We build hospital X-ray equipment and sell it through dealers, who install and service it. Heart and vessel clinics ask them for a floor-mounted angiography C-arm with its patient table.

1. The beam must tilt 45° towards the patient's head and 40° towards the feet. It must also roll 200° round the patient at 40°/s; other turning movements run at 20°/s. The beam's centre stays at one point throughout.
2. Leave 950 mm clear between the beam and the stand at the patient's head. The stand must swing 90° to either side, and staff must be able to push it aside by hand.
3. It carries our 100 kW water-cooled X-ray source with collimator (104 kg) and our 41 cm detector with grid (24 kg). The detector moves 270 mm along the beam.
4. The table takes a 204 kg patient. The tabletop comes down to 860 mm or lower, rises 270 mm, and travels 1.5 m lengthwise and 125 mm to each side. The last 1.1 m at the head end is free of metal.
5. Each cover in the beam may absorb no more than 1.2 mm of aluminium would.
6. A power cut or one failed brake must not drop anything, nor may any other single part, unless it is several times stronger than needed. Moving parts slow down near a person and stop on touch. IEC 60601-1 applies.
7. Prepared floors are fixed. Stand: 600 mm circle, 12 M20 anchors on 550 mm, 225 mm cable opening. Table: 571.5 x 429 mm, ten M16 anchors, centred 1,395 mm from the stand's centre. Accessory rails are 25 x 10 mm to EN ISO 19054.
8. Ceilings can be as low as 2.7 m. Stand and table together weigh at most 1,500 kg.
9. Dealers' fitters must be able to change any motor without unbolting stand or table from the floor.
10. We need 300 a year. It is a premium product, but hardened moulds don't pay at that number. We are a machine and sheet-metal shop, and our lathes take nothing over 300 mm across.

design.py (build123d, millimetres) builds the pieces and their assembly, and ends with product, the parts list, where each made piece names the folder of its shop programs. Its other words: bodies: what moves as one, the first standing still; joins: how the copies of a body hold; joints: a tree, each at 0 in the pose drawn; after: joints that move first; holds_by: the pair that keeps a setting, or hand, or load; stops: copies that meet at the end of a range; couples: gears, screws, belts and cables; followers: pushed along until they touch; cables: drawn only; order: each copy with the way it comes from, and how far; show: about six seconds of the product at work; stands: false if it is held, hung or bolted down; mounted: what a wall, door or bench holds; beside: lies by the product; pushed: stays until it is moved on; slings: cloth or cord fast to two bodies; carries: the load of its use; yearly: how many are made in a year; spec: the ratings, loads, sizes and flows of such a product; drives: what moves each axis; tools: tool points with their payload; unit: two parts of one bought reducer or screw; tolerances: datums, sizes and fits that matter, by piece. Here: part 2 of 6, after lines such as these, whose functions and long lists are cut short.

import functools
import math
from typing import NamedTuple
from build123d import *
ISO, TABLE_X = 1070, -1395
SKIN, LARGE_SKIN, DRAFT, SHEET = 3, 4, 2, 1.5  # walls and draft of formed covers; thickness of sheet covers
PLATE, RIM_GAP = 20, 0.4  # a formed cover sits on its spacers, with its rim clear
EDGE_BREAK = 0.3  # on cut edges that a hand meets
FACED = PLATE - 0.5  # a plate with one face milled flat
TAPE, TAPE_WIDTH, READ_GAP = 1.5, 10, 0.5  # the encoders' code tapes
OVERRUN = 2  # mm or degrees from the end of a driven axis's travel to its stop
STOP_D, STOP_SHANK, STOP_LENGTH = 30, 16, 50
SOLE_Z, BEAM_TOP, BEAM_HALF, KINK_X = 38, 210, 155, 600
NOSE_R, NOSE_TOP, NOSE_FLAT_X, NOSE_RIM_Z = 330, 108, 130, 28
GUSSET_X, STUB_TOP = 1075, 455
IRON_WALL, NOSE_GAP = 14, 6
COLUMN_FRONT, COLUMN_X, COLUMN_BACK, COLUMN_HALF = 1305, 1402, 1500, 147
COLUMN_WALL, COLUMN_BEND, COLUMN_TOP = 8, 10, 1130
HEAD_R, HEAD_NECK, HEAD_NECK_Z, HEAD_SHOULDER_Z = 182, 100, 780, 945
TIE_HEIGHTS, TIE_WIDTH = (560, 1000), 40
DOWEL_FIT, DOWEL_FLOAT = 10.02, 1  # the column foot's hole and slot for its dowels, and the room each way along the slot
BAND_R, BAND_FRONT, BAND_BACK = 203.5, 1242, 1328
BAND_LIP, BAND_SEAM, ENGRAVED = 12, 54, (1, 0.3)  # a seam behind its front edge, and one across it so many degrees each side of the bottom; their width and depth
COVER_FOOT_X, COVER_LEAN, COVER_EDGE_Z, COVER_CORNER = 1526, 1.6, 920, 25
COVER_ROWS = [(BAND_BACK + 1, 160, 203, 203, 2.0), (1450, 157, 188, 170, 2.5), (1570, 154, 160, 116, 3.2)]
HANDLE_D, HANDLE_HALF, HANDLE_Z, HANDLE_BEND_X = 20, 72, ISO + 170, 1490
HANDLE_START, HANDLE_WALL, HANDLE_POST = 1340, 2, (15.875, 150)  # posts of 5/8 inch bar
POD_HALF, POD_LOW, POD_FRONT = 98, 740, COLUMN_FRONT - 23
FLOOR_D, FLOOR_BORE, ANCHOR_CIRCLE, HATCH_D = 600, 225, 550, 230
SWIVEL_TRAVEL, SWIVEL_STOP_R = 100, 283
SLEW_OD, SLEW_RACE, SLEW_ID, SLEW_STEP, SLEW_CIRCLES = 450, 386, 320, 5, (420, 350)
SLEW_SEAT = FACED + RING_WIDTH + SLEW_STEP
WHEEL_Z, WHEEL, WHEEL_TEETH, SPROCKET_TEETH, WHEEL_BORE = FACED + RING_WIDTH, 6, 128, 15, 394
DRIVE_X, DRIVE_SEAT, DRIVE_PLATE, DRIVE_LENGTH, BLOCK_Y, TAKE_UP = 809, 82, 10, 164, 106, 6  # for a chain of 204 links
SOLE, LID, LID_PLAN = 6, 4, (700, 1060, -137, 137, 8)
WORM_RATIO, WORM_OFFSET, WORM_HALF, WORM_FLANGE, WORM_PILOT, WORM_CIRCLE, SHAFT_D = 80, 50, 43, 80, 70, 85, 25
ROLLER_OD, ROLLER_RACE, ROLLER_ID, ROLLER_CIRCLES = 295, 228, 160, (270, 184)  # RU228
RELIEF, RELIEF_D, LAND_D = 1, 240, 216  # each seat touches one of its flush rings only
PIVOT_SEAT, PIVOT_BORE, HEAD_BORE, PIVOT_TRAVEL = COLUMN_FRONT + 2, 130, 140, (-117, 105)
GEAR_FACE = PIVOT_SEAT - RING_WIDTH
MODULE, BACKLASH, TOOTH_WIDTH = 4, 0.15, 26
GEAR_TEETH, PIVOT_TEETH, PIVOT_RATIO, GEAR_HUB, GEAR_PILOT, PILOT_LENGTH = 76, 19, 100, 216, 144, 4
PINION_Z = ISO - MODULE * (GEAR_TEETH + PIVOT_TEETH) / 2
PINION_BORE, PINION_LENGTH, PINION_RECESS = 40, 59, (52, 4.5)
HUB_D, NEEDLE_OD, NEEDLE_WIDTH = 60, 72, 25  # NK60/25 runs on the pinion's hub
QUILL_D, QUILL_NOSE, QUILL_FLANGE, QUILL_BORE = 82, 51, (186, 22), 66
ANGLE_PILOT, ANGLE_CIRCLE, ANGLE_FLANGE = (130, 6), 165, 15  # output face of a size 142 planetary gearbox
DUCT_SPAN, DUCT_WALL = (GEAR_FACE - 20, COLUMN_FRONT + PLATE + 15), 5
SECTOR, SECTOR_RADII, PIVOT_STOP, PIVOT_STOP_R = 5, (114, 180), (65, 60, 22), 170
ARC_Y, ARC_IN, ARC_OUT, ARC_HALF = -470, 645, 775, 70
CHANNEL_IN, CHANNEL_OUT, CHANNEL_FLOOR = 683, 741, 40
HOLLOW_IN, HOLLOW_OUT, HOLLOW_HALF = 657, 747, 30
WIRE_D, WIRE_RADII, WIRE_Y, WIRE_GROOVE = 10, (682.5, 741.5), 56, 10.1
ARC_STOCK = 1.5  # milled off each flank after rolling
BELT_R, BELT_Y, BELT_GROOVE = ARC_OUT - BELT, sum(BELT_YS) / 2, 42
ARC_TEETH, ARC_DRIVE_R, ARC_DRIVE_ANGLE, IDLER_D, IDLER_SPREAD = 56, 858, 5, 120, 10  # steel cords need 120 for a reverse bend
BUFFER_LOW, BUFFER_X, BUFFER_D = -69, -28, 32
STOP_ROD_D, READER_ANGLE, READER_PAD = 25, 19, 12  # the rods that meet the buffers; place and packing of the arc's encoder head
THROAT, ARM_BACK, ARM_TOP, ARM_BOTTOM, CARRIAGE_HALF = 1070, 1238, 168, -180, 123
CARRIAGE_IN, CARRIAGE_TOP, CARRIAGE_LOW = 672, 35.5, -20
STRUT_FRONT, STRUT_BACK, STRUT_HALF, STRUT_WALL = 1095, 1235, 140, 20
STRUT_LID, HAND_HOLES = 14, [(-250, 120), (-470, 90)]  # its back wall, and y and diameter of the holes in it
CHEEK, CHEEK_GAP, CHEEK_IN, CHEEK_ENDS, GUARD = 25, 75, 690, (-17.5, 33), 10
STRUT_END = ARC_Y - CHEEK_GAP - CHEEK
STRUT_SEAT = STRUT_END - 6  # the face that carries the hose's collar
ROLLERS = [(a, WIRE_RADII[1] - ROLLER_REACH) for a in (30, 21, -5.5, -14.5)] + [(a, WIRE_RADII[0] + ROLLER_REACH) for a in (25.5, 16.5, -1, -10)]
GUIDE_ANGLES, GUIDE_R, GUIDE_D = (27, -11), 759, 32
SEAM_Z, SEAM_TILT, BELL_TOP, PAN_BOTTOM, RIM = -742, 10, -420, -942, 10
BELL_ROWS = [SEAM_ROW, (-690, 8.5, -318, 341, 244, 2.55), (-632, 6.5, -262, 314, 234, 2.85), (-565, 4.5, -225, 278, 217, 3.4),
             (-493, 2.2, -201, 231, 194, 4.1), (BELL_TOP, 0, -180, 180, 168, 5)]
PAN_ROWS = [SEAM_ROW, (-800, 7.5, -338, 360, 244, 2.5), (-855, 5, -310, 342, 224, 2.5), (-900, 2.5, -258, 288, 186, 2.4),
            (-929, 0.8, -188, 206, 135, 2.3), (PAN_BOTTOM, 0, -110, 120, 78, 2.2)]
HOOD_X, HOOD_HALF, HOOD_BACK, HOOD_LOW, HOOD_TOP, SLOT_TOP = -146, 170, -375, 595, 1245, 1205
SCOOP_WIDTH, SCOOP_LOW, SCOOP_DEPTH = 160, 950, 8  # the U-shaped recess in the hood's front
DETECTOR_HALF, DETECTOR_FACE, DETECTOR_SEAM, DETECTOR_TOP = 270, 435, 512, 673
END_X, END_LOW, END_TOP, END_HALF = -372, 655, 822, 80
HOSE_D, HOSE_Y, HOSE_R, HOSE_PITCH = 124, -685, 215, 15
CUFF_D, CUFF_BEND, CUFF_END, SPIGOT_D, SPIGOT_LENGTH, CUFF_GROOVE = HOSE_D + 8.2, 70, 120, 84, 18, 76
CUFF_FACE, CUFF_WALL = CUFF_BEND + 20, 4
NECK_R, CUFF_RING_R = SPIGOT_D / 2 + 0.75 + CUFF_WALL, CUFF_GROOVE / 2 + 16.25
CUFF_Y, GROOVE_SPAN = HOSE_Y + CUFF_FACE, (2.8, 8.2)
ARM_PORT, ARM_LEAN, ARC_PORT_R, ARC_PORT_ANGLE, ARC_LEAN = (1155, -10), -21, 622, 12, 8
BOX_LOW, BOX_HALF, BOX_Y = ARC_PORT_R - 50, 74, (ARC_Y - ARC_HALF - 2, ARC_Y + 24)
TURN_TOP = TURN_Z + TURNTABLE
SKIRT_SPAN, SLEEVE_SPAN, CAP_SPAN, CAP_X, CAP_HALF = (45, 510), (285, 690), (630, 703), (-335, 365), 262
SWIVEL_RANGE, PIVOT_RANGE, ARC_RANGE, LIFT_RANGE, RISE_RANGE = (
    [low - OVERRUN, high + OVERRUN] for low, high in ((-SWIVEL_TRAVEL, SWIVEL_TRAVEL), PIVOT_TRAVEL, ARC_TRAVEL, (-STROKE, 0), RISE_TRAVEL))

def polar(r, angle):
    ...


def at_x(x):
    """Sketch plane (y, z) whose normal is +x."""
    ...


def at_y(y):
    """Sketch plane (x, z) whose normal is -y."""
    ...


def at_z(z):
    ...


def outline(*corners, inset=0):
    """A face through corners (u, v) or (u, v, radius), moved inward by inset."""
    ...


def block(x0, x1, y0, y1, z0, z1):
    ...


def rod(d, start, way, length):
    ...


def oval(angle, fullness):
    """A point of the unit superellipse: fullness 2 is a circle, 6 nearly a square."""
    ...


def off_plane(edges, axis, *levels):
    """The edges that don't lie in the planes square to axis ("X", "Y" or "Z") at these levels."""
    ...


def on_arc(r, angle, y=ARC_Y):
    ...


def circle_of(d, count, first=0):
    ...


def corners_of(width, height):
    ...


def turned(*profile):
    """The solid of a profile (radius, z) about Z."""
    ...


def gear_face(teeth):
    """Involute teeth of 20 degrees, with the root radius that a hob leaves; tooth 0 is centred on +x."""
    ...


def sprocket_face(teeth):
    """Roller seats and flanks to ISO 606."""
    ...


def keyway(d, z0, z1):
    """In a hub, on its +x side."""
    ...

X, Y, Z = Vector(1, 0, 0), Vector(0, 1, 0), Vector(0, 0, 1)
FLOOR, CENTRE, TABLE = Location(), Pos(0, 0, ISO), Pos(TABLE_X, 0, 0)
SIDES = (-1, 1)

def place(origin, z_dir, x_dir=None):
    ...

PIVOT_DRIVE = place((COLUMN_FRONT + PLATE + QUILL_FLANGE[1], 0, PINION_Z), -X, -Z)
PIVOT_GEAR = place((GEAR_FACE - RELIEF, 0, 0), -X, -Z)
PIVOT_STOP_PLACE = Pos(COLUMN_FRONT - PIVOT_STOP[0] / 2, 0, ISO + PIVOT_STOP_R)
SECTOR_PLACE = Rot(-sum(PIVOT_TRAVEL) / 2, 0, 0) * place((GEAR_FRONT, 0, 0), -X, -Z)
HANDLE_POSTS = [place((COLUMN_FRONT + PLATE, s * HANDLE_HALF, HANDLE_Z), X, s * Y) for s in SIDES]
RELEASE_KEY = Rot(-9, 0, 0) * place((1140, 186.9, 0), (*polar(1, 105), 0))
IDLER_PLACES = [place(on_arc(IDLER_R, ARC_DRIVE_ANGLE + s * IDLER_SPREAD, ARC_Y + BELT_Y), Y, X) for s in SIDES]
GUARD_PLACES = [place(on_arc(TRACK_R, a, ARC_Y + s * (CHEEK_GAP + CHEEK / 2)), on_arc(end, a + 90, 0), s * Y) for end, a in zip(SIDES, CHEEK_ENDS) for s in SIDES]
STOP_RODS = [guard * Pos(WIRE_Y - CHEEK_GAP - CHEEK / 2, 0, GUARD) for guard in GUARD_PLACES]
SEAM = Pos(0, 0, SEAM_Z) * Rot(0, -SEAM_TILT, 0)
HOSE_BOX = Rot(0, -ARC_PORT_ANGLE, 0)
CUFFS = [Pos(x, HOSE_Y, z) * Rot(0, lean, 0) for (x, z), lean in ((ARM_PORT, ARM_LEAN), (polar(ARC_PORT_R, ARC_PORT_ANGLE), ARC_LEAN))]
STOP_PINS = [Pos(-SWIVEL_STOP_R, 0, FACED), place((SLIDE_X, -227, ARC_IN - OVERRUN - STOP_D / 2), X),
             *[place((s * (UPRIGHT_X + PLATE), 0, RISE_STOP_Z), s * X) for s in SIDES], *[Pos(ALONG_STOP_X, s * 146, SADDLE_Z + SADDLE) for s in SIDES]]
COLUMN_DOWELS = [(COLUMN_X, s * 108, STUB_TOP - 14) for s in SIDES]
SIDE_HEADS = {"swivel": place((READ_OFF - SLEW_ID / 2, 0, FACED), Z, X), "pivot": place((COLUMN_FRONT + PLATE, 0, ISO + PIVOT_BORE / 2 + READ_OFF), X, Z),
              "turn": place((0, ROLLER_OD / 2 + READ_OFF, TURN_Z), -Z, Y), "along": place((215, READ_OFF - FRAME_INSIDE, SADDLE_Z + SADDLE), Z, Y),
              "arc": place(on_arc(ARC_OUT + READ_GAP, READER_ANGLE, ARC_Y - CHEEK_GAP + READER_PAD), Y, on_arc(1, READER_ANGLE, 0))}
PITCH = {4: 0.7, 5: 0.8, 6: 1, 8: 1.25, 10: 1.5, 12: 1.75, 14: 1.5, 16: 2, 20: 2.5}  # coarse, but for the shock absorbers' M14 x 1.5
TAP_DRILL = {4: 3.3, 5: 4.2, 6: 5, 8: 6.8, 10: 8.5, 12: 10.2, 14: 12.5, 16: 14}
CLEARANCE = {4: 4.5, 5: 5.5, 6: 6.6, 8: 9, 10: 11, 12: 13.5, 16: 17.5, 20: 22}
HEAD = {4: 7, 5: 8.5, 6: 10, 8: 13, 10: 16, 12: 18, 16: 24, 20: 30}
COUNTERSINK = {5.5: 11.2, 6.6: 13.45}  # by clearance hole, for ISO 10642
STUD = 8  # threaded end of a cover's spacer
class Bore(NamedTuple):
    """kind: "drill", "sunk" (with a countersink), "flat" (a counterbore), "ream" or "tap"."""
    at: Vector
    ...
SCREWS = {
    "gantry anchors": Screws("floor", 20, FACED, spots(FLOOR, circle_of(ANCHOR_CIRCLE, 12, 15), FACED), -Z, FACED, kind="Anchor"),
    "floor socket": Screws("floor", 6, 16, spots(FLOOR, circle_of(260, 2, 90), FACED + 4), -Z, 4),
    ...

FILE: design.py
def through(*sets, skip=0, thick=None):
    """Clearance holes and counterbores for sets of screws; skip and thick pick one layer of a stack."""
    bores = []
    for s in (SCREWS[name] for name in sets):
        sunk = s.kind == "Sunk screw"
        bores += [Bore(h + s.way * skip, s.way, CLEARANCE[s.d], thick or s.grip - skip, "sunk" if sunk else "drill") for h in s.heads]
        if s.sink and not skip:
            d, kind = (COUNTERSINK[CLEARANCE[s.d]] + 2, "drill") if sunk else (math.ceil(HEAD[s.d]) + 1 + (s.d > 6), "flat")
            bores += [Bore(h - s.way * s.sink, s.way, d, s.sink - sunk, kind, True) for h in s.heads]
    return bores


def tapped(*sets, thick=None):
    """Threads for sets of screws or their spacers: blind, or right through a wall that is thick."""
    return [Bore(h + s.way * (s.grip + s.spacer), s.way, s.d, thick or math.ceil((STUD if s.spacer else s.length - s.grip) + 2 * PITCH[s.d]), "tap", not thick)
            for s in (SCREWS[name] for name in sets) for h in s.heads]


def hub_thread(bore, z, wall=8):
    """For a set screw M6, on a hub's +y side."""
    return [Bore(Vector(0, bore / 2 + wall, z), -Y, 6, wall + 0.5, "tap")]


def under(places, d, depth, kind="drill", blind=False):
    """A bore below each place."""
    return [Bore(q.position, -Plane(q).z_dir, d, depth, kind, blind) for q in places]


def seen_from(where, bores):
    """The bores in the coordinates of a piece that is placed at where."""
    plane = Plane(where)
    return [b._replace(at=plane.to_local_coords(b.at), way=plane.to_local_coords(plane.origin + b.way)) for b in bores]


def drill(bores):
    """Cuts the bores into the part being built. Each starts and, if through, ends a little outside its wall."""
    cuts = [rod(b.d, b.at - b.way * 0.5, b.way, b.depth + (0.5 if b.blind else 1)) for b in bores]
    run_outs = [rod(TAP_DRILL[b.d], b.at, b.way, b.depth + 2 * PITCH[b.d]) for b in bores if b.kind == "tap" and b.blind]
    cones = [Solid.make_cone(COUNTERSINK[b.d] / 2 + 1, 1, COUNTERSINK[b.d] / 2, Plane(b.at - b.way, z_dir=b.way)) for b in bores if b.kind == "sunk"]
    add(cuts + run_outs + cones, mode=Mode.SUBTRACT)


def break_edges(part, *butts):
    """Breaks both sides of the rim of the sheet cover being built, but for the x at which it butts on another piece. The blank is brushed before it is bent."""
    rim = [e for f in part.faces() if 2 * f.area < SHEET * f.outer_wire().length for e in f.edges()]
    chamfer(off_plane([e for e in rim if rim.count(e) == 1], "X", *butts), EDGE_BREAK)


def prism(plane, face, length, mode=Mode.ADD, taper=0):
    extrude(plane * face, abs(length), dir=plane.z_dir * math.copysign(1, length), taper=taper, mode=mode)


def box_face(u0, u1, v0, v1, r=0):
    return outline(*[(u, v, r) if r else (u, v) for u, v in ((u0, v0), (u1, v0), (u1, v1), (u0, v1))])


def shell(body, *args, keep, wall=SKIN):
    """Starts a formed cover: the skin of an outer body, trimmed to a box."""
    add(body(*args))
    add(keep, mode=Mode.INTERSECT)
    add(body(*args, wall), mode=Mode.SUBTRACT)


# ---------------------------------------------------------------- outer bodies
# Each gives the outside, or with inset the room inside; both run past the cover's open sides.
@functools.cache
def nose_body(inset=0):
    flank = math.degrees(math.atan2(BEAM_HALF + 4, KINK_X) + math.acos(NOSE_R / math.hypot(KINK_X, BEAM_HALF + 4)))
    x, y = polar(NOSE_R - inset, flank)
    end_x = KINK_X + 40
    end_y = y - (end_x - x) / math.tan(math.radians(flank))
    slope = (BEAM_TOP + 3 - NOSE_TOP) / (KINK_X - NOSE_FLAT_X)
    with BuildPart() as p:
        with BuildSketch(at_z(10)):
            with BuildLine():
                ThreePointArc((x, y), (inset - NOSE_R, 0), (x, -y))
                Polyline((x, -y), (end_x, -end_y), (end_x, end_y), (x, y))
            make_face()
        extrude(amount=240, dir=(0, 0, 1), taper=1.5)
        side = outline((-400, -50), (800, -50), (800, NOSE_TOP + slope * (800 - NOSE_FLAT_X)), (NOSE_FLAT_X, NOSE_TOP, 200), (-400, NOSE_TOP), inset=inset)
        extrude(Plane.XZ * side, 400, both=True, mode=Mode.INTERSECT)
        fillet([e for e in off_plane(p.edges(), "X") if e.bounding_box().min.Z > 50 and e.bounding_box().min.X < KINK_X], max(14 - inset, 5))
    return p.part


@functools.cache
def beam_body(inset=0):
    half = BEAM_HALF - inset
    lean = math.tan(math.radians(1.1))
    side = outline((KINK_X - 40, -40), (COLUMN_BACK + 50, -40), (COLUMN_BACK + 35, STUB_TOP + 60), (COLUMN_FRONT + 54, STUB_TOP + 60),
                   (GUSSET_X, BEAM_TOP, 20), (KINK_X - 40, BEAM_TOP), inset=inset)
    with BuildPart() as p:
        extrude(Plane.XZ * side, 200, both=True)
        section = outline(*[(s * (half - lean * (z - SOLE_Z)), z) for s, z in ((-1, 0), (1, 0), (1, STUB_TOP + 30), (-1, STUB_TOP + 30))])
        extrude(Plane.YZ * section, 1600, mode=Mode.INTERSECT)
        edges = off_plane(off_plane(p.edges(), "Z", 0, STUB_TOP + 30), "X", KINK_X - 40 + inset)
        fillet([e for e in edges if abs(e.center().Y) > 50], max(12 - inset, 5))
    return p.part


def cover_back(inset=0):
    """The column cover's leaning back face."""
    return Plane((COVER_FOOT_X, 0, 0), x_dir=(0, 1, 0), z_dir=(math.cos(math.radians(COVER_LEAN)), 0, -math.sin(math.radians(COVER_LEAN)))).offset(-inset)


@functools.cache
def cover_body(inset=0):
    waist = COVER_EDGE_Z + 5
    with BuildPart() as p:
        for x, foot, wide, high, fullness in COVER_ROWS:
            crown = [((wide - inset) * u, ISO + (high - 1.03 * inset) * v) for u, v in (oval(a, fullness) for a in range(0, 181, 15))]
            cheek = [(foot - slant * inset + share * (wide - foot), waist + rise) for share, rise, slant in ((0, 0, 1), (0.35, 48, 1.1), (0.83, 96, 1.05))]
            low = (x - 1600) / 10
            with BuildSketch(at_x(x)):
                with BuildLine():
                    Spline(*cheek, *crown, *[(-y, z) for y, z in reversed(cheek)], tangents=((0, 1), (0, -1)), tangent_scalars=(1, 1))
                    Polyline((inset - foot, waist), (inset - foot, low), (foot - inset, low), (foot - inset, waist))
                make_face()
        loft()
        split(bisect_by=cover_back(inset), keep=Keep.BOTTOM)
        fillet([e for e in p.faces().sort_by(Axis.X)[-1].edges() if e.center().Z > 50], 25 - inset)
    return p.part


def carriage_outline(inset=0):
    """Side view of the offset arm, with the hump over the arc's rollers."""
    with BuildSketch() as s:
        add(outline((ARM_BACK + 4, ARM_BOTTOM, 24), (ARM_BACK + 4, ARM_TOP, 24), (925, ARM_TOP, 70), (790, 370, 400), (*polar(835, CARRIAGE_TOP), 30),
                    polar(500, CARRIAGE_TOP), polar(500, CARRIAGE_LOW), (*polar(828, CARRIAGE_LOW), 30), (880, ARM_BOTTOM, 120)))
        Circle(CARRIAGE_IN, mode=Mode.SUBTRACT)
        fillet([v for v in s.vertices() if abs(math.hypot(v.X, v.Y) - CARRIAGE_IN) < 0.1 and abs(v.Y) > 1], 24)
        if inset:
            offset(amount=-inset)
    return s.sketch


@functools.cache
def carriage_body(side, inset=0):
    """side -1: the half that faces the hose; 1: the half that faces the patient."""
    with BuildPart() as p:
        extrude(at_y(ARC_Y - 10 * side) * carriage_outline(inset), -side * (CARRIAGE_HALF + 10 - inset), taper=DRAFT)
        fillet(p.faces().sort_by(Axis.Y)[0 if side < 0 else -1].edges(), 16 - inset)
    return p.part


@functools.cache
def hub_body(inset=0):
    rim = ARM_BACK + 20 + 2 * inset
    dome = outline((-50, THROAT), (168, THROAT, 45), (195, 1170, 300), (201.5, rim), (-50, rim), inset=inset)
    strut = outline((THROAT + 2, ARM_BOTTOM + 7, 20), (THROAT + 2, ARM_TOP - 7, 20), (rim - 2, ARM_TOP + 1), (rim - 2, ARM_BOTTOM - 1), inset=inset)
    with BuildPart() as p:
        with BuildSketch(Plane((0, 0, 0), x_dir=Y, z_dir=-Z)):
            add(dome)
            add(box_face(0, 300, 0, 1400), mode=Mode.INTERSECT)
        revolve(axis=Axis.X)
        prism(at_y(-80), strut, -ARC_Y)
        loft([at_y(-80) * strut, at_y(40) * Pos(30, 0) * strut], ruled=True)
    return p.part


def ring_points(row):
    z, tilt, x0, x1, half, fullness = row
    plane = Plane((0, 0, z)).rotated((0, -tilt, 0))
    return [plane.from_local_coords(((x0 + x1) / 2 + u * (x1 - x0) / 2, v * half, 0)) for u, v in (oval(a, fullness) for a in range(-180, 180, 10))]


@functools.cache
def tube_body(way, inset=0):
    """way 1: the bell above the seam; -1: the pan below it."""
    def lofted(rings):
        return Solid.make_loft([Wire([Edge.make_spline(r, periodic=True, parameters=list(range(len(r) + 1)))]) for r in rings])

    rows = BELL_ROWS if way > 0 else PAN_ROWS
    body = lofted([ring_points(row) for row in rows])
    if inset:
        flank = body.faces().filter_by(GeomType.BSPLINE)[0]
        count, levels = (72, [0.992 * k / 14 for k in range(15)]) if way > 0 else (36, [k / 10 for k in range(11)])
        rings = [[flank.position_at(u / count, v) - flank.normal_at(u / count, v) * inset for u in range(count)] for v in levels]
        rim = Plane(SEAM).offset(-way * 0.5)
        rings[0] = [q - rim.z_dir * rim.to_local_coords(q).Z for q in rings[0]]
        floor = rows[-1][0] - way * inset
        rings[-1] = [b + (a - b) * ((floor - b.Z) / (a.Z - b.Z)) for a, b in zip(rings[-2], rings[-1])]
        body = lofted(rings)
    return body.fillet(8 - inset, body.faces().sort_by(Axis.Z)[-1].edges()) if way > 0 else body


@functools.cache
def cap_body(inset=0):
    with BuildPart() as p:
        with BuildSketch(at_z(BELL_TOP + RIM - 6)):
            RectangleRounded(352 - 2 * inset, 328 - 2 * inset, 78 - inset)
        extrude(amount=46 - inset, taper=14)
        fillet(p.edges().group_by(Axis.Z)[-1], 30 - inset)
    return p.part


@functools.cache
def hood_body(inset=0):
    rim, foot, crown = HOOD_BACK - 20, Vector(HOOD_X, -100, HOOD_LOW - 30), Vector(HOOD_X, -150, HOOD_TOP - 10)
    side = outline((rim - 20, HOOD_LOW - 60), (foot.Y, foot.Z), (crown.Y, crown.Z, 185), (rim - 20, HOOD_TOP + 2), inset=inset)
    front, grow = Plane(foot, x_dir=-X, z_dir=(crown - foot).cross(X)), 1 + math.sqrt(2) * inset
    half = SCOOP_WIDTH / 2 + grow
    with BuildPart() as scoop:
        with BuildSketch(front.offset(1)), Locations((0, SCOOP_LOW - foot.Z + 2 * SCOOP_WIDTH)):
            SlotOverall(4 * SCOOP_WIDTH + 2 * grow, 2 * half, rotation=90)
        extrude(amount=-1 - SCOOP_DEPTH - inset, taper=45)
        fillet(scoop.faces().sort_by(Axis(foot, front.z_dir))[0].edges(), 8 + inset)
    plan = outline((HOOD_X - HOOD_HALF, rim), (HOOD_X + HOOD_HALF, rim), (HOOD_X + HOOD_HALF - 14, 0), (HOOD_X - HOOD_HALF + 14, 0), inset=inset)
    with BuildPart() as p:
        extrude(Plane.YZ * side, 500, both=True)
        extrude(plan, 1400, mode=Mode.INTERSECT)
        fillet([e for e in off_plane(p.edges(), "Y", rim + inset) if abs(e.center().X - HOOD_X) > 100 and e.center().Z > HOOD_LOW], 52 - inset)
        add(scoop.part, mode=Mode.SUBTRACT)
    return p.part


@functools.cache
def detector_body(inset=0):
    with BuildPart() as p:
        with BuildSketch(at_z(DETECTOR_SEAM - 10)):
            RectangleRounded(2 * (DETECTOR_HALF - inset), 2 * (DETECTOR_HALF - inset), 48 - inset)
        extrude(amount=200, taper=3)
        side = outline((-400, 400), (400, 400), (400, DETECTOR_TOP - 112), (30, DETECTOR_TOP, 600), (-400, DETECTOR_TOP), inset=inset)
        extrude(Plane.YZ * side, 400, both=True, mode=Mode.INTERSECT)
        fillet([e for e in p.edges() if e.bounding_box().min.Z > DETECTOR_SEAM and max(abs(e.center().X), abs(e.center().Y)) > 200], 20 - inset)
    return p.part


@functools.cache
def tray_body(inset=0):
    with BuildPart() as p:
        with BuildSketch(at_z(DETECTOR_SEAM + 10)):
            RectangleRounded(2 * (DETECTOR_HALF - 8 - inset), 2 * (DETECTOR_HALF - 8 - inset), 42 - inset)
        extrude(amount=DETECTOR_FACE - DETECTOR_SEAM - 10 + inset, taper=3)
        fillet(p.edges().group_by(Axis.Z)[0], 8 - inset)
    return p.part


@functools.cache
def end_body(inset=0):
    with BuildPart() as p:
        plan = box_face(END_X + inset, -inset, ARC_Y - END_HALF + inset, ARC_Y + END_HALF - inset, 24 - inset)
        prism(at_z(END_LOW - 10), plan, END_TOP - END_LOW + 10 - inset, taper=DRAFT)
        fillet(p.edges().group_by(Axis.Z)[-1], 12 - inset)
    return p.part


@functools.cache
def pedestal_cap_body(inset=0):
    with BuildPart() as p:
        plan = box_face(CAP_X[0] + inset, CAP_X[1] - inset, inset - CAP_HALF, CAP_HALF - inset, 36 - inset)
        prism(at_z(CAP_SPAN[0] - 10), plan, CAP_SPAN[1] - CAP_SPAN[0] + 10 - inset, taper=3)
        fillet(p.edges().group_by(Axis.Z)[-1], 9 - inset)
    return p.part


# ---------------------------------------------------------------- floor and L-arm
BASEPLATE_CLAMPS = [Bore(Vector(x, y, FACED), -Z, 9, FACED) for x, y in corners_of(250, 430)]  # tooling holes
BASEPLATE_HOLES = tapped("slewing ring", "floor socket", "swivel head", thick=FACED) + under(STOP_PINS[:1], STOP_SHANK, FACED, "ream") + BASEPLATE_CLAMPS


def make_baseplate():
    """Its top is milled flat for the slewing ring."""
    with BuildPart() as p:
        with BuildSketch():
            Circle(FLOOR_D / 2)
            Circle(FLOOR_BORE / 2, mode=Mode.SUBTRACT)
        extrude(amount=FACED)
        drill(BASEPLATE_HOLES + through("gantry anchors"))
    return p.part


def make_swivel_wheel():
    """The fixed chain wheel that the L-arm's endless chain walks round"""
    with BuildPart() as p:
        with BuildSketch(at_z(WHEEL_Z)):
            add(sprocket_face(WHEEL_TEETH))
            Circle(WHEEL_BORE / 2, mode=Mode.SUBTRACT)
        extrude(amount=WHEEL)
        drill(through("slewing ring", thick=WHEEL))
    return p.part


BASE_HUB = (140, 191)  # radii of the hub on the slewing ring
BASE_WINDOW = (1345, 1465, -72, 72, 20)
BASE_CLAMPS = [Bore(Vector(x, s * y, z), -Z, 7, 20) for x, y, z in ((-230, 90, NOSE_TOP - NOSE_GAP), (560, 115, 200)) for s in SIDES]  # tooling holes
BASE_HOLES = (through("base") + tapped("sole") + tapped("nose cover", thick=IRON_WALL + NOSE_GAP - LARGE_SKIN) + tapped("column", thick=PLATE)
              + [Bore(Vector(x, y, STUB_TOP), -Z, 10, PLATE, "ream") for x, y, _ in COLUMN_DOWELS])


def base_outside(back=COLUMN_BACK, top=STUB_TOP):
    with BuildPart() as p:
        add(nose_body(NOSE_GAP) & block(-400, KINK_X, -400, 400, SOLE_Z, 400))
        add(beam_body() & block(KINK_X, back, -400, 400, SOLE_Z, top))
        for head in SCREWS["nose cover"].heads:
            add(Solid.make_cone(16, 14, 6, Plane(head - Z * (LARGE_SKIN + 6))))
    return p.part


def base_room(stock=0):
    """The casting's open underside, round its hub, ribs, bosses and stop lugs, with hatches over the drive and the floor's plugs"""
    with BuildPart() as p:
        add(nose_body(NOSE_GAP + IRON_WALL) & block(-400, KINK_X, -400, 400, 20, 400))
        add(beam_body(IRON_WALL) & block(KINK_X, COLUMN_BACK - IRON_WALL, -400, 400, 20, STUB_TOP - PLATE))
        prism(at_z(STUB_TOP - PLATE), box_face(*BASE_WINDOW), PLATE + 10)
        prism(at_z(BEAM_TOP - PLATE), box_face(LID_PLAN[0] + 14, LID_PLAN[1] - 14, -124, 124, 12), PLATE + 10)
        add(rod(HATCH_D, (0, 0, SLEW_SEAT), Z, NOSE_TOP))
        with BuildSketch(at_z(SLEW_SEAT - PILOT_LENGTH - stock)):
            Circle(BASE_HUB[1])
            Circle(BASE_HUB[0], mode=Mode.SUBTRACT)
            add(box_face(0, 300, -68, 68), mode=Mode.SUBTRACT)
        extrude(amount=100, mode=Mode.SUBTRACT)
        add([block(150, KINK_X + 30, s * 72, s * 84, 81, 250) for s in SIDES], mode=Mode.SUBTRACT)
        add([Rot(0, 0, s * (180 - SWIVEL_TRAVEL - OVERRUN)) * block(SWIVEL_STOP_R - 11, NOSE_R, -s * STOP_D / 2, -s * (STOP_D / 2 + 20), 45, NOSE_TOP) for s in SIDES],
            mode=Mode.SUBTRACT)
        add([rod(24, (h.X, h.Y, SOLE_Z), Z, 24) for h in SCREWS["sole"].heads], mode=Mode.SUBTRACT)
    return p.part


def make_l_arm_base():
    with BuildPart() as p:
        add(base_outside())
        add(base_room(), mode=Mode.SUBTRACT)
        with BuildSketch(at_z(SLEW_SEAT)):
            Circle(BASE_HUB[1] + 5)
            Circle(SLEW_ID / 2 - 0.1, mode=Mode.SUBTRACT)
        extrude(amount=-PILOT_LENGTH, mode=Mode.SUBTRACT)
        prism(at_z(BEAM_TOP), box_face(*LID_PLAN), -LID, Mode.SUBTRACT)
        drill(BASE_HOLES + BASE_CLAMPS)
    return p.part


def make_nose_cover():
    with BuildPart() as p:
        shell(nose_body, keep=block(-400, KINK_X - 1, -400, 400, NOSE_RIM_Z, 400), wall=LARGE_SKIN)
        drill(through("nose cover"))
    return p.part


SOLE_HOLES = through("sole")


def make_sole_plate():
    """Closes the beam into a box against the pivot's torque, and guards the chain"""
    half = [(170, 283), (KINK_X, BEAM_HALF - 5), (COLUMN_BACK - 2, BEAM_HALF - 5)]
    with BuildPart() as p:
        with BuildSketch(at_z(SOLE_Z - SOLE)):
            add(outline(*half, *[(x, -y) for x, y in reversed(half)]))
            Circle(FLOOR_D / 2 - 4, mode=Mode.SUBTRACT)
        extrude(amount=SOLE)
        drill(SOLE_HOLES)
    return p.part


BLOCK_PLACES = [Pos(DRIVE_X, s * BLOCK_Y, (SOLE_Z + DRIVE_SEAT - DRIVE_PLATE) / 2) for s in SIDES]
DRIVE_BLOCK = (DRIVE_LENGTH, PLATE, DRIVE_SEAT - DRIVE_PLATE - SOLE_Z)
DRIVE_BLOCK_HOLES = seen_from(BLOCK_PLACES[1], tapped("drive plate")[:2])


def make_drive_block():
    with BuildPart() as p:
        Box(*DRIVE_BLOCK)
        drill(DRIVE_BLOCK_HOLES)
    return p.part


def make_beam_lid():
    """Lies flush over the swivel drive and is lifted with a suction cup"""
    with BuildPart() as p:
        with BuildSketch(at_z(BEAM_TOP - LID)):
            add(box_face(*LID_PLAN))
            offset(amount=-0.5)
        extrude(amount=LID)
        chamfer(p.edges().group_by(Axis.Z)[-1], EDGE_BREAK)
    return p.part


DRIVE_PLATE_HOLES = through("swivel gearbox")


def make_drive_plate():
    """Its slots tension the chain"""
    with BuildPart() as p:
        with BuildSketch(at_z(DRIVE_SEAT)), Locations((DRIVE_X, 0)):
            RectangleRounded(DRIVE_LENGTH, 2 * BLOCK_Y + 28, 12)
            Circle(WORM_PILOT / 2 + 0.25, mode=Mode.SUBTRACT)
            with Locations([(h.X - DRIVE_X, h.Y) for h in SCREWS["drive plate"].heads]):
                SlotCenterToCenter(2 * TAKE_UP, CLEARANCE[10], mode=Mode.SUBTRACT)
        extrude(amount=-DRIVE_PLATE)
        drill(DRIVE_PLATE_HOLES)
    return p.part


COLUMN_HOLES = tapped("gantry board", "pod", thick=COLUMN_WALL)
COLUMN_INSIDE = COLUMN_HALF - COLUMN_WALL


def column_plan(inset, back):
    r = COLUMN_BEND + COLUMN_WALL - inset
    return outline((COLUMN_FRONT + inset, inset - COLUMN_HALF, r), (back, inset - COLUMN_HALF), (back, COLUMN_HALF - inset), (COLUMN_FRONT + inset, COLUMN_HALF - inset, r))


def make_column():
    """A bent channel, open at the back and notched for the head plate."""
    with BuildPart() as p:
        prism(at_z(STUB_TOP), column_plan(0, COLUMN_BACK), COLUMN_TOP - STUB_TOP)
        prism(at_z(STUB_TOP), column_plan(COLUMN_WALL, COLUMN_BACK), COLUMN_TOP - STUB_TOP, Mode.SUBTRACT)
        for half, z in ((HEAD_NECK, HEAD_NECK_Z), (COLUMN_HALF, HEAD_SHOULDER_Z)):
            add(block(COLUMN_FRONT, COLUMN_FRONT + PLATE, -half, half, z, COLUMN_TOP), mode=Mode.SUBTRACT)
        drill(COLUMN_HOLES)
    return p.part


COLUMN_FOOT_HOLES = through("column") + [Bore(Vector(*COLUMN_DOWELS[0][:2], STUB_TOP + PLATE), -Z, DOWEL_FIT, PLATE, "ream")]


def make_column_foot():
    """One dowel places it; the other, in a slot that points at the first, only keeps it from turning.
    The foil shims that bring the pivot's axis onto the swivel's are left out"""
    with BuildPart() as p:
        prism(at_z(STUB_TOP), column_plan(COLUMN_WALL + 0.1, COLUMN_BACK - 4), PLATE)
        prism(at_z(STUB_TOP), box_face(*BASE_WINDOW), PLATE, Mode.SUBTRACT)
        with BuildSketch(at_z(STUB_TOP)), Locations(COLUMN_DOWELS[1][:2]):
            SlotCenterToCenter(2 * DOWEL_FLOAT, DOWEL_FIT, rotation=90)
        extrude(amount=PLATE, mode=Mode.SUBTRACT)
        drill(COLUMN_FOOT_HOLES)
    return p.part


TIE_PLACES = [place((b.at.X, 0, b.at.Z), -X, Y) for b in tapped("column cover")[::2]]
CLEAT_HIGH, ARM_CLEAT = 41, place((STRUT_FRONT + STRUT_WALL + 4, -250, 0), X, -Y)
COLUMN_CLEAT = place((TIE_PLACES[0].position.X - COLUMN_WALL, 70, TIE_HEIGHTS[0]), -X, Z)
COLUMN_EARTH, TABLE_EARTH = Pos(0, -140, 0) * COLUMN_CLEAT, Pos(-120, 90, TURN_TOP)
TIE_HOLES = seen_from(TIE_PLACES[0], tapped("column cover", thick=COLUMN_WALL)[:2] + [Bore(q.position, X, 6, COLUMN_WALL, "tap") for q in (COLUMN_CLEAT, COLUMN_EARTH)])


def make_column_tie():
    with BuildPart() as p:
        with BuildSketch():
            Rectangle(2 * COLUMN_INSIDE - 0.2, TIE_WIDTH)
        extrude(amount=COLUMN_WALL)
        drill(TIE_HOLES)
    return p.part


HEAD_PLATE_CLAMPS = [Bore(Vector(COLUMN_FRONT, y, ISO + z), X, 9, PLATE) for y, z in corners_of(320, 80)]  # tooling holes
HEAD_SEAT_HOLES = tapped("pivot ring", thick=COLUMN_FRONT + PLATE - PIVOT_SEAT) + tapped("pivot gearbox", thick=PLATE)
HEAD_PLATE_HOLES = through("handle", "pivot stop") + tapped("band -30", "band 90", "band 210", "pivot head") + HEAD_PLATE_CLAMPS

def make_head_plate():
    """Carries the pivot's bearing and gearbox on seats that are milled after welding"""
    with BuildPart() as p:
        with BuildSketch(at_x(COLUMN_FRONT)):
            with Locations((0, ISO)):
                Circle(HEAD_R)
            add(box_face(-200, 200, 0, HEAD_SHOULDER_Z), mode=Mode.SUBTRACT)
            add(box_face(0.2 - HEAD_NECK, HEAD_NECK - 0.2, HEAD_NECK_Z, ISO))
            with Locations([(s * HANDLE_HALF, HANDLE_Z) for s in SIDES]):
                Circle(14)
            with Locations((0, ISO)):
                Circle(HEAD_BORE / 2, mode=Mode.SUBTRACT)
            with Locations((0, PINION_Z)):
                Circle(QUILL_D / 2, mode=Mode.SUBTRACT)
        extrude(amount=PLATE)
        add([rod(ROLLER_OD + 0.1, (PIVOT_SEAT, 0, ISO), -X, 5), rod(RELIEF_D, (PIVOT_SEAT + RELIEF, 0, ISO), -X, 5)], mode=Mode.SUBTRACT)
        drill(HEAD_SEAT_HOLES + HEAD_PLATE_HOLES)
    return p.part


HANDLE_WAYS = [Bore(Vector(BAND_BACK, s * HANDLE_HALF, HANDLE_Z + 1.5), cover_back().z_dir, HANDLE_D + 5, 150) for s in SIDES]


def column_notch():
    return outline((1200, 0), (COLUMN_BACK + 1, 0), (COLUMN_BACK + 1, COVER_EDGE_Z, COVER_CORNER), (1200, COVER_EDGE_Z + 8.4))  # its edge rises


def make_column_cover():
    with BuildPart() as p:
        shell(cover_body, keep=block(1200, 1600, -300, 300, SOLE_Z, 1400), wall=LARGE_SKIN)
        prism(at_y(300), column_notch(), 600, Mode.SUBTRACT)
        drill(through("column cover") + HANDLE_WAYS)
    return p.part


HANDLE_HOLES = through("handle -1", "handle 1", thick=2 * HANDLE_WALL)
HANDLE_POST_HOLES = seen_from(HANDLE_POSTS[1], tapped("handle")[1:] + tapped("handle 1", thick=HANDLE_D - 2 * HANDLE_WALL))


def make_handle():
    """The grip by which staff push the L-arm round while the release key holds its clutch open. It comes off its posts from outside, ahead of the cover."""
    with BuildPart() as p:
        with BuildLine(at_z(HANDLE_Z)):
            Line((HANDLE_START, -HANDLE_HALF), (HANDLE_BEND_X, -HANDLE_HALF))
            CenterArc((HANDLE_BEND_X, 0), HANDLE_HALF, -90, 180)
            Line((HANDLE_BEND_X, HANDLE_HALF), (HANDLE_START, HANDLE_HALF))
        with BuildSketch(at_x(HANDLE_START)), Locations((-HANDLE_HALF, HANDLE_Z)):
            Circle(HANDLE_D / 2)
            Circle(HANDLE_D / 2 - HANDLE_WALL, mode=Mode.SUBTRACT)
        sweep()
        drill(HANDLE_HOLES)
    return p.part


def make_handle_post():
    with BuildPart() as p:
        with BuildSketch():
            Circle(HANDLE_POST[0] / 2)
        extrude(amount=HANDLE_POST[1])
        drill(HANDLE_POST_HOLES)
    return p.part


BAND_GAP, BAND_NOTCH = 13, 49  # degrees each side of the bottom: open for the pinion, narrowed for the column
BAND_HOLES = through("band -30", "band 90", "band 210")


def make_pivot_band():
    """Its seams are engraved"""
    width, depth = ENGRAVED
    with BuildPart() as p:
        with BuildSketch(at_x(BAND_FRONT)), Locations((0, ISO)):
            Circle(BAND_R)
            Circle(BAND_R - SHEET, mode=Mode.SUBTRACT)
        extrude(amount=BAND_BACK - BAND_FRONT)
        for x, angle in ((BAND_FRONT, BAND_GAP), (COLUMN_FRONT - 1, BAND_NOTCH)):
            y, z = polar(400, angle - 90)
            prism(at_x(x), outline((0, ISO), (-y, ISO + z), (y, ISO + z)), 100, Mode.SUBTRACT)
        break_edges(p.part)
        with BuildSketch(at_x(BAND_FRONT + BAND_LIP)), Locations((0, ISO)):
            Circle(BAND_R + 1)
            Circle(BAND_R - depth, mode=Mode.SUBTRACT)
        extrude(amount=width / 2, both=True, mode=Mode.SUBTRACT)
        add([CENTRE * Rot(s * BAND_SEAM, 0, 0) * block(BAND_FRONT, BAND_BACK, -width / 2, width / 2, depth - BAND_R, -1 - BAND_R) for s in SIDES], mode=Mode.SUBTRACT)
        drill(BAND_HOLES)
    return p.part


@functools.cache
def pod_body(inset=0):
    with BuildPart() as p:
        for half, low, high, front, r in ((POD_HALF, POD_LOW, 940, POD_FRONT, 12), (56, PINION_Z - 53, 915, BAND_FRONT - 3, 6)):
            prism(at_x(COLUMN_FRONT + 5), box_face(inset - half, half - inset, low + inset, high - inset, 20 - inset), front + inset - COLUMN_FRONT - 5, taper=3)
            fillet(p.edges().group_by(Axis.X)[0], r - inset)
    return p.part


def make_pinion_pod():
    """Closes the band under the pivot's pinion, and catches its grease."""
    with BuildPart() as p:
        shell(pod_body, keep=block(1200, COLUMN_FRONT - RIM_GAP / 2, -200, 200, 700, 1000))
        add(rod(2 * BAND_R + 1, (1200, 0, ISO), X, 200), mode=Mode.SUBTRACT)
        drill(through("pod"))
    return p.part


# ---------------------------------------------------------------- gears
GEAR_LENGTH = GEAR_FACE - RELIEF - STRUT_BACK
GEAR_TIP, GEAR_BACK = MODULE * (GEAR_TEETH / 2 + 1), -RELIEF - PILOT_LENGTH
GEAR_PROFILE = [(PIVOT_BORE / 2, GEAR_BACK), (ROLLER_ID / 2 - 1, GEAR_BACK), (ROLLER_ID / 2 - 0.03, GEAR_BACK + 1), (ROLLER_ID / 2 - 0.03, -RELIEF),
                (LAND_D / 2, -RELIEF), (LAND_D / 2, 0), (GEAR_TIP, 0), (GEAR_TIP, TOOTH_WIDTH), (GEAR_HUB / 2, TOOTH_WIDTH), (GEAR_HUB / 2, GEAR_LENGTH),
                (GEAR_PILOT / 2 - 0.05, GEAR_LENGTH), (GEAR_PILOT / 2 - 0.05, GEAR_LENGTH + PILOT_LENGTH - 1), (GEAR_PILOT / 2 - 1, GEAR_LENGTH + PILOT_LENGTH),
                (PIVOT_BORE / 2, GEAR_LENGTH + PILOT_LENGTH)]
ARM_GRIP = SCREWS["offset arm"].grip - GEAR_LENGTH - RELIEF
GEAR_HOLES = seen_from(PIVOT_GEAR, through("offset arm", skip=ARM_GRIP) + tapped("stop sector"))
GEAR_CLAMPS = [Bore(Vector(*q, 0), Z, 9, TOOTH_WIDTH) for q in circle_of(260, 6)[1:]]  # tooling holes


def make_pivot_gear():
    with BuildPart() as p:
        add(turned(*[(min(r, GEAR_TIP - 12), z) for r, z in GEAR_PROFILE]))
        extrude(gear_face(GEAR_TEETH), TOOTH_WIDTH, dir=Z)
        Hole(PIVOT_BORE / 2)
        drill(GEAR_HOLES + GEAR_CLAMPS)
    return p.part


def make_pivot_pinion():
    """The teeth carry 5.8 kN with the arc level and 13 kN at the drive's peak; the needle bearing on its hub takes that off the gearbox's shaft.
    Both brakes hold through it: the standing load stresses the teeth's roots to 160 N/mm2 and the key's flank to 75, a sixth of what breaks them."""
    with BuildPart() as p:
        extrude(gear_face(PIVOT_TEETH), TOOTH_WIDTH, dir=Z)
        add(turned((0, 0), (HUB_D / 2, 0), (HUB_D / 2, PINION_LENGTH - 1), (HUB_D / 2 - 1, PINION_LENGTH), (0, PINION_LENGTH)))
        Hole(PINION_BORE / 2)
        chamfer(p.edges().group_by(Axis.Z)[-1].sort_by(SortBy.RADIUS)[0], 0.5)
        add([rod(PINION_RECESS[0], (0, 0, 0), Z, PINION_RECESS[1]), keyway(PINION_BORE, 0, PINION_LENGTH)], mode=Mode.SUBTRACT)
    return p.part


QUILL_LENGTH = QUILL_FLANGE[1] + QUILL_NOSE
QUILL_HOLES = seen_from(PIVOT_DRIVE, through("pivot gearbox", skip=ANGLE_FLANGE))
QUILL_OUTSIDE = [(QUILL_D / 2 - 1, QUILL_LENGTH), (QUILL_D / 2 - 0.02, QUILL_LENGTH - 1), (QUILL_D / 2 - 0.02, QUILL_FLANGE[1]), (QUILL_FLANGE[0] / 2, QUILL_FLANGE[1]),
                 (QUILL_FLANGE[0] / 2, 0)]
QUILL_INSIDE = [(ANGLE_PILOT[0] / 2 + 0.5, 0), (ANGLE_PILOT[0] / 2, 0.5), (ANGLE_PILOT[0] / 2, ANGLE_PILOT[1] + 1), (QUILL_BORE / 2, ANGLE_PILOT[1] + 1),
                (QUILL_BORE / 2, QUILL_LENGTH - NEEDLE_WIDTH), (NEEDLE_OD / 2, QUILL_LENGTH - NEEDLE_WIDTH), (NEEDLE_OD / 2, QUILL_LENGTH - 0.5),
                (NEEDLE_OD / 2 + 0.5, QUILL_LENGTH)]


def make_pinion_quill():
    """Centres the gearbox in the head plate, and holds the needle bearing close behind the pinion's teeth."""
    with BuildPart() as p:
        add(turned(*QUILL_OUTSIDE, *QUILL_INSIDE))
        drill(QUILL_HOLES)
    return p.part


DUCT_OD = PIVOT_BORE - 0.1


def make_pivot_duct():
    """Bonded in the gear; shields the cables through the bearing, and carries the pivot's code tape behind the head plate."""
    with BuildPart() as p:
        with BuildSketch():
            Circle(DUCT_OD / 2)
            Circle(PIVOT_BORE / 2 - DUCT_WALL, mode=Mode.SUBTRACT)
        extrude(amount=DUCT_SPAN[1] - DUCT_SPAN[0])
        chamfer(p.edges().filter_by(GeomType.CIRCLE), 1)
    return p.part


SECTOR_HOLES = seen_from(SECTOR_PLACE, through("stop sector"))
PIVOT_STOP_HOLES = seen_from(PIVOT_STOP_PLACE, tapped("pivot stop"))


def make_stop_sector():
    """Turns with the gear; its ends meet the pivot stop."""
    half = 180 - (PIVOT_TRAVEL[1] - PIVOT_TRAVEL[0]) / 2 - OVERRUN
    with BuildPart() as p:
        with BuildSketch():
            Circle(SECTOR_RADII[1])
            Circle(SECTOR_RADII[0], mode=Mode.SUBTRACT)
            for s in SIDES:
                add(Rot(0, 0, s * half) * box_face(-200, 200, -s * PIVOT_STOP[1] / 2, -s * 200), mode=Mode.INTERSECT)
        extrude(amount=SECTOR)
        drill(SECTOR_HOLES)
    return p.part


def make_pivot_stop():
    with BuildPart() as p:
        Box(*PIVOT_STOP)
        drill(PIVOT_STOP_HOLES)
    return p.part


# ---------------------------------------------------------------- offset arm
STRUT_CLAMPS = [Bore(Vector(STRUT_FRONT, y, z), X, 7, STRUT_WALL + 4) for y, z in ((0, 30), (0, -30), (-250, 35), (-250, -35))]  # tooling holes
STRUT_HOLES = (through("offset arm", thick=ARM_GRIP) + through("cheek -1", "cheek 1") + tapped("hub cover", "strut panel", "collar")
               + [Bore(Vector(STRUT_FRONT, ARC_Y, -40), X, 25, STRUT_WALL + 4), Bore(Vector(STRUT_FRONT, ARM_CLEAT.position.Y, 0), X, 6, STRUT_WALL + 4, "tap"),
                  Bore(Vector(1165, 0, -STRUT_HALF), Z, 12, 26)])


def strut_outside(stock=0, end=STRUT_SEAT):
    with BuildPart() as p:
        with BuildSketch(at_x(STRUT_BACK + 10)) as plan:
            Circle(STRUT_HALF)
            add(box_face(STRUT_SEAT - 40, 0, -STRUT_HALF, STRUT_HALF))
        extrude(amount=STRUT_FRONT - STRUT_BACK - 20, taper=1.2)
        add(block(STRUT_FRONT - stock, STRUT_BACK + stock, end, 200, -200, 200), mode=Mode.INTERSECT)
    return p.part


def strut_room():
    """The inside of the closed box with its hand holes, the hub bore, and the cables' way from one to the other and on to the hose"""
    floor = STRUT_FRONT + STRUT_WALL + 4
    with BuildPart() as p:
        with BuildSketch(at_x(floor)) as plan:
            add(box_face(STRUT_END + 32, -90, STRUT_WALL - STRUT_HALF, STRUT_HALF - STRUT_WALL))
            Circle(STRUT_HALF - 8, mode=Mode.SUBTRACT)
            Circle(PIVOT_BORE / 2)
            add(box_face(-150, 0, -44, 44))
            fillet(plan.vertices(), 8)
        extrude(amount=STRUT_BACK - STRUT_LID - floor)
        fillet(p.edges().filter_by(Plane.YZ), 5)
        add([rod(d, (floor + 20, y, 0), X, STRUT_BACK - floor - 10) for y, d in ((0, PIVOT_BORE + 2), *HAND_HOLES)])
        add(place((floor, 0, 0), X) * turned((0, 0), (STRUT_HALF - STRUT_WALL - 3, 0, 8), (STRUT_HALF - STRUT_WALL - 3, 80, 8), (0, 80)))
        add(rod(58, (ARM_PORT[0], STRUT_SEAT - 10, ARM_PORT[1]), Y, 60))
    return p.part


def make_offset_arm():
    with BuildPart() as p:
        add(strut_outside())
        add(strut_room(), mode=Mode.SUBTRACT)
        add(rod(GEAR_PILOT, (STRUT_BACK, 0, 0), -X, PILOT_LENGTH + 1), mode=Mode.SUBTRACT)
        drill(STRUT_HOLES + STRUT_CLAMPS)
    return p.part


def cheek_holes(side):
    studs = [Bore(on_arc(r, a, ARC_Y + side * (CHEEK_GAP + CHEEK)), -side * Y, 12, CHEEK, "ream") for a, r in ROLLERS]
    guards = [b for b in tapped("guards -1", "guards 1") if side * (b.at.Y - ARC_Y) > 0]
    drive = through("arc gearbox") + tapped("arc head") if side < 0 else under([q * Pos(0, 0, CHEEK_GAP + CHEEK - BELT_Y) for q in IDLER_PLACES], 16, CHEEK, "tap")
    return studs + guards + drive + tapped(f"cheek {side}", f"guides {side}", f"carriage cover {side}")


def make_cheek(side):
    """One of the two plates that carry the arc's rollers"""
    with BuildPart() as p:
        with BuildSketch(at_y(ARC_Y + side * CHEEK_GAP)):
            add(outline((STRUT_FRONT, -135), (STRUT_FRONT, 135), (922, 135, 60), (772, 360, 300), (*polar(812, CHEEK_ENDS[1]), 15), polar(600, CHEEK_ENDS[1]),
                        polar(600, CHEEK_ENDS[0]), (*polar(806, CHEEK_ENDS[0]), 15), (870, -160, 100)))
            Circle(CHEEK_IN, mode=Mode.SUBTRACT)
            for a in GUIDE_ANGLES:
                with Locations(polar(GUIDE_R, a)):
                    RectangleRounded(30, 42, 7, rotation=a, mode=Mode.SUBTRACT)
            with Locations((1000, 0)):
                RectangleRounded(80, 150, 25, mode=Mode.SUBTRACT)
            with Locations(polar(ARC_DRIVE_R, ARC_DRIVE_ANGLE)):
                Circle(WORM_PILOT / 2, mode=Mode.SUBTRACT)
        extrude(amount=-side * CHEEK)
        drill(cheek_holes(side))
    return p.part


def make_outer_cheek():
    return make_cheek(-1)


def make_inner_cheek():
    return make_cheek(1)


GUARD_HOLES = seen_from(GUARD_PLACES[0], through("guards -1")[:2] + through("stop rod 1"))


def make_track_guard():
    """Keeps fingers in the arc's channel from the rollers, and carries a stop rod"""
    with BuildPart() as p:
        prism(Plane.XY, box_face(CHANNEL_FLOOR + 3 - CHEEK_GAP - CHEEK / 2, CHEEK / 2, -21, 21, 3), GUARD)
        drill(GUARD_HOLES)
    return p.part


STOP_ROD_HOLE = seen_from(STOP_RODS[0], tapped("stop rod 1"))


def stop_rod_length(end):
    """From the guard to the buffer, with the arc at the lower (0) or upper (1) end of its range."""
    buffer = Rot(0, ARC_RANGE[end], 0) * BUFFER_PLACES[2 * end]
    return round(Plane(STOP_RODS[2 * end]).to_local_coords(buffer.position).Z - BUFFER_D / 2, 1)


def make_stop_rod(end):
    """Lies in the arc's channel and meets the buffer while the hood is 10 clear of the carriage and the hose still slack"""
    with BuildPart() as p:
        with BuildSketch():
            Circle(STOP_ROD_D / 2)
        extrude(amount=stop_rod_length(end))
        drill(STOP_ROD_HOLE)
    return p.part


def make_lower_stop_rod():
    return make_stop_rod(0)


def make_upper_stop_rod():
    return make_stop_rod(1)


READER_PAD_HOLES = seen_from(SIDE_HEADS["arc"], through("arc head", skip=SCREWS["arc head"].grip - READER_PAD))


def make_reader_pad():
    """Brings the encoder head on the outer cheek over the arc's code tape"""
    with BuildPart() as p:
        prism(Plane.XY, box_face(8, 36, -21, 21, 4), -READER_PAD)
        drill(READER_PAD_HOLES)
    return p.part


ARC_WAY = (ARC_OUT + 6, ARC_HALF + 5)  # radius and half width of the arc's way through the covers
CARRIAGE_SEAM = (2, 1)


def make_carriage_cover(side):
    with BuildPart() as p:
        shell(carriage_body, side, keep=block(400, THROAT + 1 if side > 0 else 1300, ARC_Y + side * 0.25, ARC_Y + side * 200, -400, 600))
        add(rod(2 * ARC_WAY[0], (0, ARC_Y - ARC_WAY[1], 0), Y, 2 * ARC_WAY[1]), mode=Mode.SUBTRACT)
        if side < 0:
            add(rod(COLLAR_D + 2, (ARM_PORT[0], STRUT_END, ARM_PORT[1]), -Y, 40), mode=Mode.SUBTRACT)
            with Locations((ARM_PORT[0], ARC_Y - CARRIAGE_HALF, 0)):
                Box(CARRIAGE_SEAM[0], 2 * CARRIAGE_SEAM[1], -2 * ARM_BOTTOM, mode=Mode.SUBTRACT)
        drill(through(f"carriage cover {side}"))
    return p.part


def make_outer_carriage_cover():
    return make_carriage_cover(-1)


def make_inner_carriage_cover():
    return make_carriage_cover(1)


CHEEK_WAY = (ARC_Y - 20, ARC_Y + CHEEK_GAP + CHEEK + 4, -141, 141, 6)
HUB_COVER_HOLES = through("hub cover") + under([RELEASE_KEY], 22.3, 2 * SKIN)


def make_hub_cover():
    with BuildPart() as p:
        shell(hub_body, keep=block(1000, STRUT_BACK - 0.5, ARC_Y + 0.25, 300, -300, 300))
        prism(at_x(THROAT), box_face(*CHEEK_WAY), 10, Mode.SUBTRACT)
        drill(HUB_COVER_HOLES)
    return p.part


def make_strut_panel():
    """Closes the back of the offset arm and of its hub."""
    with BuildPart() as p:
        with BuildSketch(at_x(STRUT_BACK)):
            Circle(200)
            add(box_face(ARC_Y + 0.25, 0, ARM_BOTTOM, ARM_TOP))
            Circle(GEAR_HUB / 2 + 2, mode=Mode.SUBTRACT)
        extrude(amount=SKIN)
        drill(through("strut panel"))
    return p.part


# ---------------------------------------------------------------- hose
COLLAR_D, COLLAR_HIGH, DUCT_D = 124, STRUT_SEAT - CUFF_Y, 64
COLLAR = place((ARM_PORT[0], STRUT_SEAT, ARM_PORT[1]), -Y, X)
COLLAR_PROFILE = [(DUCT_D / 2, 0), (COLLAR_D / 2, 0), (COLLAR_D / 2, COLLAR_HIGH - 1), (COLLAR_D / 2 - 1, COLLAR_HIGH), (SPIGOT_D / 2, COLLAR_HIGH),
                  *[(d / 2, COLLAR_HIGH + z) for d, z in zip((SPIGOT_D, CUFF_GROOVE, CUFF_GROOVE, SPIGOT_D), sorted(GROOVE_SPAN * 2))],
                  (SPIGOT_D / 2, COLLAR_HIGH + SPIGOT_LENGTH - 1), (SPIGOT_D / 2 - 1, COLLAR_HIGH + SPIGOT_LENGTH), (DUCT_D / 2, COLLAR_HIGH + SPIGOT_LENGTH)]
COLLAR_HOLES = seen_from(COLLAR, through("collar"))


def make_hose_collar():
    with BuildPart() as p:
        add(turned(*COLLAR_PROFILE))
        drill(COLLAR_HOLES)
    return p.part


ELBOW_HOLE = seen_from(CUFFS[0], through("cuff 0", skip=CUFF_RING_R - NECK_R, thick=CUFF_WALL))
CUFF_THREAD = seen_from(CUFFS[0], tapped("cuff 0", thick=CUFF_RING_R - NECK_R))


def make_cuff_ring():
    """Bonded round the elbow's neck; carries the screw that keeps it on its spigot"""
    with BuildPart() as p:
        with BuildSketch(at_y(CUFF_FACE - 0.5)):
            Circle(CUFF_RING_R)
            Circle(NECK_R + 0.12, mode=Mode.SUBTRACT)
        extrude(amount=10)
        drill(CUFF_THREAD)
    return p.part


def elbow_body(inset=0):
    """Its neck looks along +y, its cuff along +z; both run on to closed ends."""
    r = CUFF_D / 2 - inset
    shoulder = outline((-20, 0), (CUFF_D / 2, 0), (CUFF_D / 2, CUFF_BEND + 7, 6), (NECK_R, CUFF_BEND + 8, 1), (NECK_R, CUFF_FACE + 24, 8), (-20, CUFF_FACE + 28), inset=inset)
    with BuildPart() as p:
        with BuildSketch(Plane((0, 0, CUFF_BEND), x_dir=-Y, z_dir=Z)):
            Circle(r)
        revolve(axis=Axis((0, CUFF_BEND, CUFF_BEND), X), revolution_arc=90)
        revolve(shoulder & box_face(0, 100, CUFF_BEND, 200), Axis.Y)
        add(turned((0, CUFF_BEND), (r, CUFF_BEND), (r, CUFF_END + 24 - inset, 8 - inset), (0, CUFF_END + 28 - inset)))
    return p.part


def make_hose_elbow():
    """Swivels on its spigot."""
    with BuildPart() as p:
        add(elbow_body() & block(-100, 100, -100, CUFF_FACE, -100, CUFF_END))
        add(elbow_body(CUFF_WALL), mode=Mode.SUBTRACT)
        drill(ELBOW_HOLE)
    return p.part


def hose_path():
    (a, u), (b, v) = ((Plane(c).origin, Plane(c).z_dir) for c in CUFFS)
    apex = a + u * ((b - a).cross(v).length / u.cross(v).length)
    with BuildLine() as path:
        FilletPolyline(a + u * (CUFF_BEND + 5), apex, b + v * (CUFF_BEND + 5), radius=HOSE_R)
    return path.wire()


def make_hose():
    path = hose_path()
    plain = CUFF_END - CUFF_BEND - 10
    ribs = round((path.length - 2 * plain) / HOSE_PITCH)
    step = (path.length - 2 * plain) / ribs
    stations = [(0, 0), *[(plain + (k + share) * step, dip) for k in range(ribs) for share, dip in ((0, 0), (0.3, 2), (0.5, 2), (0.8, 0))],
                (path.length - plain, 0), (path.length, 0)]

    def ring(distance, d):
        t = distance / path.length
        return Wire.make_circle(d / 2, Plane(path @ t, x_dir=Y, z_dir=path % t))

    with BuildPart() as p:
        for wall, mode in ((0, Mode.ADD), (0.8, Mode.SUBTRACT)):
            add(Solid.make_loft([ring(s, HOSE_D - 2 * (dip + wall)) for s, dip in stations], ruled=True), mode=mode, clean=False)
    return p.part


BOX_POCKET, BOX_FLOOR = (BOX_Y[0] + 6, BOX_Y[1] - 5, 16 - BOX_HALF, BOX_HALF - 16, 12), BOX_LOW + 8
BOX_HOLES = seen_from(HOSE_BOX, through("hose box"))
BOX_NECK = SPIGOT_D + 8


def make_hose_box():
    """Leads the bundle from the elbow into the arc; built as if at the arc's angle 0."""
    with BuildPart() as p:
        add(block(BOX_LOW, ARC_IN + 10, *BOX_Y, -BOX_HALF, BOX_HALF) & rod(2 * ARC_IN, (0, 0, 0), -Y, 700))
        prism(at_x(BOX_FLOOR), box_face(*BOX_POCKET), 100, Mode.SUBTRACT)
        neck = [(0, 0), (BOX_NECK / 2, 0), (BOX_NECK / 2, BOX_Y[0] - CUFF_Y), *[(r, BOX_Y[0] - CUFF_Y + z - COLLAR_HIGH) for r, z in COLLAR_PROFILE[4:-1]]]
        add(place((ARC_PORT_R, BOX_Y[0], 0), -Y) * turned(*neck, (0, neck[-1][1])))
        add(rod(DUCT_D, (ARC_PORT_R, BOX_POCKET[0] + 1, 0), -Y, 200), mode=Mode.SUBTRACT)
        drill(BOX_HOLES)
    return p.part


# ---------------------------------------------------------------- arc
def arc_extrusion():
    """Radius along x, width along y."""
    with BuildSketch() as s:
        add(box_face(ARC_IN, ARC_OUT, -ARC_HALF - ARC_STOCK, ARC_HALF + ARC_STOCK, 7))
        add(box_face(HOLLOW_IN, HOLLOW_OUT, -HOLLOW_HALF, HOLLOW_HALF, 4), mode=Mode.SUBTRACT)
        for side in SIDES:
            add(box_face(CHANNEL_IN, CHANNEL_OUT, side * CHANNEL_FLOOR, side * 90, 3), mode=Mode.SUBTRACT)
    return s.sketch


WIRE_FLOORS = (WIRE_RADII[0] - WIRE_D / 2, WIRE_RADII[1] + WIRE_D / 2)


def arc_section():
    """The flanks and the grooves for tracks, belts and code tape are milled about one centre after rolling."""
    with BuildSketch() as s:
        add(arc_extrusion())
        add(box_face(0, 800, -ARC_HALF, ARC_HALF), mode=Mode.INTERSECT)
        add(box_face(BELT_R, 800, BELT_Y - BELT_GROOVE / 2, BELT_Y + BELT_GROOVE / 2), mode=Mode.SUBTRACT)
        add(box_face(ARC_OUT - TAPE, 800, -WIRE_Y - WIRE_GROOVE / 2, WIRE_GROOVE / 2 - WIRE_Y), mode=Mode.SUBTRACT)
        for side in SIDES:
            add(box_face(*WIRE_FLOORS, side * WIRE_Y - WIRE_GROOVE / 2, side * WIRE_Y + WIRE_GROOVE / 2), mode=Mode.SUBTRACT)
    return s.sketch


def arc_plane(angle, y=ARC_Y):
    """A section plane of the arc, with x along the radius."""
    return Plane((0, y, 0), x_dir=on_arc(1, angle, 0), z_dir=on_arc(1, angle + 90, 0))
